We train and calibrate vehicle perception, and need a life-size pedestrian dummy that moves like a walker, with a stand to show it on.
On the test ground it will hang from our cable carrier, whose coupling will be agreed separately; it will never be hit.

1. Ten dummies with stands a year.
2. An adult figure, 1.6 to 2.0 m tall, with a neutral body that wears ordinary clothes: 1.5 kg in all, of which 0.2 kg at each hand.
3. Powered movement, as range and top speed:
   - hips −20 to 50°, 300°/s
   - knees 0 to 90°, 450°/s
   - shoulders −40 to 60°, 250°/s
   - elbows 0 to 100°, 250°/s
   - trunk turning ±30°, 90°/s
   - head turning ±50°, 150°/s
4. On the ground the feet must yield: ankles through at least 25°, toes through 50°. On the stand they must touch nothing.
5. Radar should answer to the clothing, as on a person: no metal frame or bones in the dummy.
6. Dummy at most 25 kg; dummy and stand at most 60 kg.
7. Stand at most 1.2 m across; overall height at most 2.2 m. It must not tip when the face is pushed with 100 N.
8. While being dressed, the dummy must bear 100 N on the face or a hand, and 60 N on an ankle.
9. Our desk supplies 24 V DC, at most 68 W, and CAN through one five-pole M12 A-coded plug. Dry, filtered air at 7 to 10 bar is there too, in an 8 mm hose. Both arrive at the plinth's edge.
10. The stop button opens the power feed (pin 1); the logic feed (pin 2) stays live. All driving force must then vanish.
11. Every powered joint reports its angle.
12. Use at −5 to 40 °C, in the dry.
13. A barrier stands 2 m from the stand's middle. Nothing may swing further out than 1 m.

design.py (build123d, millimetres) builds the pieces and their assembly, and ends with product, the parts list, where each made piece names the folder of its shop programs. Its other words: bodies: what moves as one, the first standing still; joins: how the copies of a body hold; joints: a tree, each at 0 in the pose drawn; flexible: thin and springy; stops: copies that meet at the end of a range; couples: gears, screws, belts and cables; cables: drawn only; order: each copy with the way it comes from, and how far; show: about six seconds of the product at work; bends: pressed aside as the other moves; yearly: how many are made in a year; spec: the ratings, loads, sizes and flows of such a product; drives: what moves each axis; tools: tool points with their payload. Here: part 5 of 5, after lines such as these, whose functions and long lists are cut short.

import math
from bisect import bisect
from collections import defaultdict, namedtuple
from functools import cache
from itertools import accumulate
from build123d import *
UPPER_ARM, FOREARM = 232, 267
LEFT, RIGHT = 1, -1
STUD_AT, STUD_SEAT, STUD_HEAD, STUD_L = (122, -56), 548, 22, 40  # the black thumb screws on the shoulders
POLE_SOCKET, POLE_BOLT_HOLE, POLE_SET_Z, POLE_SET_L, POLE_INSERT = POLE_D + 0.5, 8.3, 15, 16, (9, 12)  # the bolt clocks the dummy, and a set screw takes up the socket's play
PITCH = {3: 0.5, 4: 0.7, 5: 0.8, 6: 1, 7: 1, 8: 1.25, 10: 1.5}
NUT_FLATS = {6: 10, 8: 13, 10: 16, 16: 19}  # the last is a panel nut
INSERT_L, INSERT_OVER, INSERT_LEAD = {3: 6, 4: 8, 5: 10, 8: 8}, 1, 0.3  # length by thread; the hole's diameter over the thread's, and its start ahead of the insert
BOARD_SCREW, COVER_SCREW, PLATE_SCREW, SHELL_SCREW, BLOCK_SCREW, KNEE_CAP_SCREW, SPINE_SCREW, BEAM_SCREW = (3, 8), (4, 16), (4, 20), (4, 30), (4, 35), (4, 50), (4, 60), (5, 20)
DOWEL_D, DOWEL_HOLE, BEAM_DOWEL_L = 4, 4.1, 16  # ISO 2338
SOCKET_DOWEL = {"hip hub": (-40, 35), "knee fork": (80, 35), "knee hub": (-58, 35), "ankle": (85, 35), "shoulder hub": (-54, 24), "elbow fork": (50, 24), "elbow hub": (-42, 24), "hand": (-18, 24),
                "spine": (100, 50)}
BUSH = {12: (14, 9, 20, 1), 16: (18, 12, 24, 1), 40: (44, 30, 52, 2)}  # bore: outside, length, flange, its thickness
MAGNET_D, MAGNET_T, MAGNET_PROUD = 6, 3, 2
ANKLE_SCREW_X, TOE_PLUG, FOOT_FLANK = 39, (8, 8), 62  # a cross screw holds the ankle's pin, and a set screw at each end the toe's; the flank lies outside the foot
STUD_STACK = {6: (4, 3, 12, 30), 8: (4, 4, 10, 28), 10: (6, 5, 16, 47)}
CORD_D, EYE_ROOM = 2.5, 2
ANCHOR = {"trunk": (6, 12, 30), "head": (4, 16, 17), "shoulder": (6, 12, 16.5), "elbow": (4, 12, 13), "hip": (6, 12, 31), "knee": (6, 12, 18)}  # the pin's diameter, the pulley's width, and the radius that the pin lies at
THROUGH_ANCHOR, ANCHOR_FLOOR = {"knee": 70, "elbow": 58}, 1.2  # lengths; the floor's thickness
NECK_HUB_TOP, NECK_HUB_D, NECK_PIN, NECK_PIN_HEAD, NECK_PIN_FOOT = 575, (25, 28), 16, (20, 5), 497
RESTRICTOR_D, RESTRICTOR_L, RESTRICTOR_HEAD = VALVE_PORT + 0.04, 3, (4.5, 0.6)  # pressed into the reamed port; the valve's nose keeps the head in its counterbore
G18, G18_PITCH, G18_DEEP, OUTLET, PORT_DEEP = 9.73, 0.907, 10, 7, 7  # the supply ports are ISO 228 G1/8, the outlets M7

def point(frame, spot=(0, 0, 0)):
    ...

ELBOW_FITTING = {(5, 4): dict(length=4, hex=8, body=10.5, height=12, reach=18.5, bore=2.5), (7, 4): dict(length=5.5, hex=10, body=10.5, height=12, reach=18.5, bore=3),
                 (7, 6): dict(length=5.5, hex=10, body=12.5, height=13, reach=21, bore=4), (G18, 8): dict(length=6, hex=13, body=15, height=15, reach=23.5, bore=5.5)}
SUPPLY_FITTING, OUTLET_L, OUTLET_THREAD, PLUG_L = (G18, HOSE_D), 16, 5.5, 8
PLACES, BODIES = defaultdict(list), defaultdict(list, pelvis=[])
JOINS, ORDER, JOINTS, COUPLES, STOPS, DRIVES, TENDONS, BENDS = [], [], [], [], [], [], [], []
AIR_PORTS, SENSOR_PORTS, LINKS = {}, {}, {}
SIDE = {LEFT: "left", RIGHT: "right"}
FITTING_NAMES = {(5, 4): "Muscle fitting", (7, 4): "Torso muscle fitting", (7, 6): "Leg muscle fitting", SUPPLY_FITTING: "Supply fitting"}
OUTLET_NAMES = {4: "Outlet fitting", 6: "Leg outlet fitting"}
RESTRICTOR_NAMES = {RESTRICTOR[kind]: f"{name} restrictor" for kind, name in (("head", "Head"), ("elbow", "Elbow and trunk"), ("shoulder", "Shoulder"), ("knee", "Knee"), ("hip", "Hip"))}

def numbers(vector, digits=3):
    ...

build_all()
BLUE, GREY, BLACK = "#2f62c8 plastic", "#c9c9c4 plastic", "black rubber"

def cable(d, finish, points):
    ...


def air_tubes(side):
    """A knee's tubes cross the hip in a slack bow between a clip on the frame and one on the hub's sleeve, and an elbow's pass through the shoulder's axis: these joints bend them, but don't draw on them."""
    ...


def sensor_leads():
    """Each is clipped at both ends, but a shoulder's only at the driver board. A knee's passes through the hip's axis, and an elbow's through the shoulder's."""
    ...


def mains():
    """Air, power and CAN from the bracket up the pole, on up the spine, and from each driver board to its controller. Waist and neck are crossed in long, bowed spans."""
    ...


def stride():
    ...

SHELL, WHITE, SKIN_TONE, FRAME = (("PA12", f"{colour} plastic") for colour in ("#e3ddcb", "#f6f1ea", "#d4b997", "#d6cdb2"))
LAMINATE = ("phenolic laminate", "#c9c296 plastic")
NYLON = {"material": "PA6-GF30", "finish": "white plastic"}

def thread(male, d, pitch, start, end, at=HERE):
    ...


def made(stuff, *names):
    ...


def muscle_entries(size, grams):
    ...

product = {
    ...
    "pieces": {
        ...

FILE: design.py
        **made(LAMINATE, "Shoulder beam", "Torso rail", "Muscle anchor", "Neck pin", "Hip pin", "Knee pin", "Ankle pin", "Toe pin", "Shoulder pin", "Elbow pin",
               "Knee anchor pin", "Elbow anchor pin"),
        **made(SKIN_TONE, "Face", "Skull"),
        **made(SHELL, "Chest", "Back", "Belly", "Loin", "Pelvis front", "Pelvis rear", "Hip cap", "Left thigh front", "Left thigh rear", "Right thigh front", "Right thigh rear",
               "Left shin front", "Left shin rear", "Right shin front", "Right shin rear", "Left ankle", "Right ankle", "Shoulder hub", "Elbow fork", "Elbow hub", "Elbow guard",
               "Left forearm front", "Left forearm rear", "Right forearm front", "Right forearm rear", "Left hand", "Right hand"),
        **made(WHITE, "Knee cap", "Left foot", "Right foot", "Left toe", "Right toe"),
        **made(("foam", "white foam"), "Sole", "Toe sole"),
        **made(("rubber EPDM", "black rubber"), "Hip stop pad", "Knee stop pad", "Shoulder stop pad", "Elbow stop pad", "Trunk stop pad", "Stop buffer", "Heel buffer"),
        **made(("acetal (POM)", "black plastic"), "Manifold"),
        **made(("FR4", "green"), "Valve driver board", "Controller board"),
        **made(("FR4", "white"), "Angle board"),
        **muscle_entries("Small", (40, 20)), **muscle_entries("Elbow", (48, 24)), **muscle_entries("Large", (110, 50)), **muscle_entries("Hip", (125, 55)),
        **{FITTING_NAMES[d, tube_d]: {"bought": f"push-in elbow {'G1/8' if d == G18 else f'M{d}'}, {tube_d} mm tube, swivelling, 10 bar, polymer", "material": "PBT-GF30", "finish": BLUE, "grams": grams,
                                      "threads": [thread(True, d, PITCH.get(d, G18_PITCH), 0, -size["length"])]} for ((d, tube_d), size), grams in zip(ELBOW_FITTING.items(), (2.5, 3, 4, 7))},
        **{name: {"bought": f"push-in fitting M{OUTLET}, {tube_d} mm tube, round body with inner hexagon, 10 bar, polymer", "material": "PBT-GF30", "finish": BLUE, "grams": 1.5,
                  "threads": [thread(True, OUTLET, PITCH[OUTLET], 0, -OUTLET_THREAD)]} for tube_d, name in OUTLET_NAMES.items()},
        "Gallery plug": {"bought": "taper screw plug DIN906 R1/8, polyamide, with PTFE thread seal", **NYLON, "grams": 0.7, "threads": [thread(True, G18, G18_PITCH, 0, -PLUG_L)]},
        **{name: {"bought": f"cartridge solenoid valve 10 mm, 2/2 normally {at_rest}, fast switching, 150 l/min, 8 bar, 24 V 0.35 W holding with built-in hold circuit (1.6 W for 10 ms), with O-rings",
                  "material": "PPS-GF40", "finish": f"{colour} plastic", "grams": 9} for name, at_rest, colour in (("Fill valve", "closed", "dark grey"), ("Vent valve", "open", "grey"))},
        **{name: {"bought": f"press-in orifice restrictor 3 x {RESTRICTOR_L} with head, bore {orifice}, colour-coded, 10 bar", "material": "acetal (POM)", "finish": f"{colour} plastic", "grams": 0.03}
           for (orifice, name), colour in zip(RESTRICTOR_NAMES.items(), ("white", "yellow", "green", "blue", "red"))},
        "Pressure sensor": {"bought": "cartridge pressure sensor 0 to 10 bar, 3.3 V ratiometric, with O-rings", "material": "PPS-GF40", "finish": "black plastic", "grams": 4},
        **{name: {"bought": f"low-profile socket strip, {count} ways at 2.54, for pins of 0.5, 3 A", "material": "PPS-GF40", "finish": "black plastic", "grams": 0.05 * count}
           for name, count in (("Valve socket", 2), ("Sensor socket", 3))},
        "Air service unit": {"bought": "air service unit for 8 mm tube, 10 bar, 700 l/min: regulator set to 6 bar, relief valve at 6.5 bar, 3/2 soft-start and dump solenoid valve 24 V 1.5 W",
                             "material": "aluminium A380", "finish": "grey paint", "grams": 450},
        "Bowden liner": {"bought": "Bowden liner 8 x 6, 66 long, polyamide", "material": "PA6", "finish": "white plastic", "grams": 1.6, "flexible": True},
        **{f"Bush {shaft}": {"bought": f"flanged plain bush {shaft} x {size[0]} x {size[1]}, flange {size[2]}, plastic", "material": "filled pa6 with solid lubricant", "finish": "dark grey plastic", "grams": grams}
           for (shaft, size), grams in zip(BUSH.items(), (0.8, 1.3, 13))},
        "Sleeve bush": {"bought": f"plain bush {NECK_PIN} x {BUSH[NECK_PIN][0]} x {BUSH[NECK_PIN][1]}, plastic", "material": "filled pa6 with solid lubricant", "finish": "dark grey plastic", "grams": 0.9},
        "Magnet": {"bought": f"diametrically magnetised disc magnet {MAGNET_D} x {MAGNET_T}, NdFeB N35H, for angle sensors", "material": "neodymium", "finish": "nickel", "grams": 0.64},
        "Pole washer": {"bought": "NYLON M8"},
        **{f"Insert M{size}": {"bought": f"INSERT M{size}x{length}"} for size, length in INSERT_L.items()},
        "Pole insert": {"bought": f"INSERT M8x{POLE_INSERT[1]}"},
        "Stop pin": {"bought": "ISO2338 6x16", **NYLON},
        **{f"Dowel {DOWEL_D}x{length}": {"bought": f"ISO2338 {DOWEL_D}x{length}", **NYLON} for length in (BEAM_DOWEL_L, *(length for _, length in SOCKET_DOWEL.values()))},
        **{f"Anchor pin {d}x{length}": {"bought": f"ISO2338 {d}x{length}", "material": LAMINATE[0], "finish": LAMINATE[1]} for joint, (d, length, _) in ANCHOR.items() if joint not in THROUGH_ANCHOR},
        **{f"Screw M{d}x{length}": {"bought": f"ISO4762 M{d}x{length}", **NYLON}
           for d, length in (BOARD_SCREW, COVER_SCREW, PLATE_SCREW, SHELL_SCREW, BLOCK_SCREW, KNEE_CAP_SCREW, SPINE_SCREW, BEAM_SCREW)},
        **{name: {"bought": size, **NYLON} for name, size in (("Cross screw", "ISO4762 M4x20"), ("Rail screw", "ISO4762 M4x12"), ("Toe set screw", "ISO4026 M{}x{}".format(*TOE_PLUG)),
                                                             ("Pole bolt", "ISO4762 M8x65"), ("Pole nut", "ISO7040 M8"), ("Pole set screw", f"ISO4026 M8x{POLE_SET_L}"))},
        **{f"Nut M{d}": {"bought": f"ISO4035 M{d}", **NYLON} for d in STUD_STACK},
        **{f"Tension nut M{d}": {"bought": f"long hexagon nut M{d} x {tall}, {NUT_FLATS[d]} across flats, polyamide", **NYLON, "grams": grams, "threads": [thread(False, d, PITCH[d], 0, tall)]}
           for (d, (_, _, tall, _)), grams in zip(STUD_STACK.items(), (1, 1.3, 3))},
        "Shoulder thumb screw": {"bought": f"knurled thumb screw M6 x {STUD_L}, polyamide", "material": "PA6-GF30", "finish": "black plastic", "grams": 9, "threads": [thread(True, 6, 1, 0, -STUD_L)]},
        "Stand screw": {"bought": "ISO10642 M8x30", "finish": "blackened steel"},
        "Flange screw": {"bought": "ISO10642 M8x40", "finish": "blackened steel"},
        "Stand nut": {"bought": "ISO7040 M8"},
        "Cable tie": {"bought": "black UV-stable polyamide tie, strap 4.8 wide and 200 long", "material": "pa66", "finish": "black plastic", "grams": 1},
        "Air inlet valve": {"bought": "3/2 ball valve on a bulkhead fitting M16, push-in for 8 mm tube at both ends, 10 bar, vents its outlet when shut, lockable with a padlock", "material": "brass", "finish": "nickel", "grams": 180, "threads": [thread(True, 16, 1.5, 0, -16)]},
        "Supply inlet": {"bought": "M12 A-coded panel plug with 5 male contacts, M16 thread, 60 V, 4 A", "material": "brass", "finish": "nickel", "grams": 18, "threads": [thread(True, 16, 1.5, 0, -16)]},
        "Deck grommet": {"bought": "push-in cable grommet, hole 22, bore 17, 18 long", "material": "rubber EPDM", "finish": "black rubber", "grams": 4},
        "Panel nut": {"bought": "panel nut M16 x 1.5", "material": "brass", "finish": "nickel", "grams": 3, "threads": [thread(False, 16, 1.5, 0, 3)]},
    },
    "bodies": dict(BODIES),
    "joins": JOINS,
    "joints": JOINTS,
    "stops": STOPS,
    "bends": BENDS,
    "couples": COUPLES,
    "drives": DRIVES,
    "tools": [{"on": f"{word.capitalize()} hand-1", "at": numbers(point(LINKS[f"{word} forearm"], (side * 16, 0, -FOREARM - 100))), "payload_kg": 0.2} for side, word in SIDE.items()],  # sleeve and glove
    # Air, dry and filtered, 10 bar at most: lockable inlet valve, service unit (6 bar, relief at 6.5), 8 mm hose up the pole, lower gallery, 8 mm hose, upper gallery.
    # Each muscle: restrictor, fill valve, channel with its pressure sensor, tube (6 mm for the hips, else 4); its vent valve opens to the air through a like restrictor.
    # Valve rail, 24 V, 2.8 A at most (40 coils of 67 mA as they pull in, and the dump valve): M12 inlet pin 1, two leads to the dump valve, and a five-core cable to the lower driver board
    # and on to the upper; each board has a 2 A fuse, and a MOSFET and a diode for every coil. A coil holds on 0.35 W: a block that holds a pose makes 3.5 W, and stands 9 K over the air round it.
    # The operator's desk has the supply, fused at 3 A, and the stop button that opens this rail: the dump valve empties both galleries, fill valves shut, vent valves open,
    # and all muscles go slack. There are no brakes.
    # Logic rail, 24 V, 0.1 A: pin 2 of the same cable, fused apart; each driver board makes 3.3 V, 0.5 A from it for its ten pressure sensors, its angle boards and its controller. Pin 3 is 0 V, pins 4 and 5 CAN.
    # The lower driver has the valves of trunk, hips and knees, and their angle boards on three-core leads; the upper driver those of head, shoulders and elbows.
    # An angle board's zero is set in place, through the two ways of its socket that the lead leaves empty. Its output spans 10 to 90% of the rail, and the driver board pulls each input down:
    # a broken or unplugged lead reads outside that span, and the controller vents the joint.
    # A twelve-core link takes 3.3 V, SPI and CAN from each driver board to its controller in the head.
    "cables": [*(cable(CORD_D, "#e8e4d8 plastic", points) for points in TENDONS), *air_tubes(LEFT), *air_tubes(RIGHT), *sensor_leads(), *mains()],
    "order": ORDER,
    "show": stride(),
    # The mass is an estimate: 20 kg of dummy, and 30 kg of stand.
    "spec": {"grams": 50000, "volts": 24, "watts": 68, "celsius": [-5, 40],
             "flows": [{"of": "air", "bar": 6, "bore": 4, **{mouth: numbers(point(AIR_PORTS["lower valve block", end][1], (0, 0, -2))) for mouth, end in (("in", 1), ("out", -1))}}]},
}
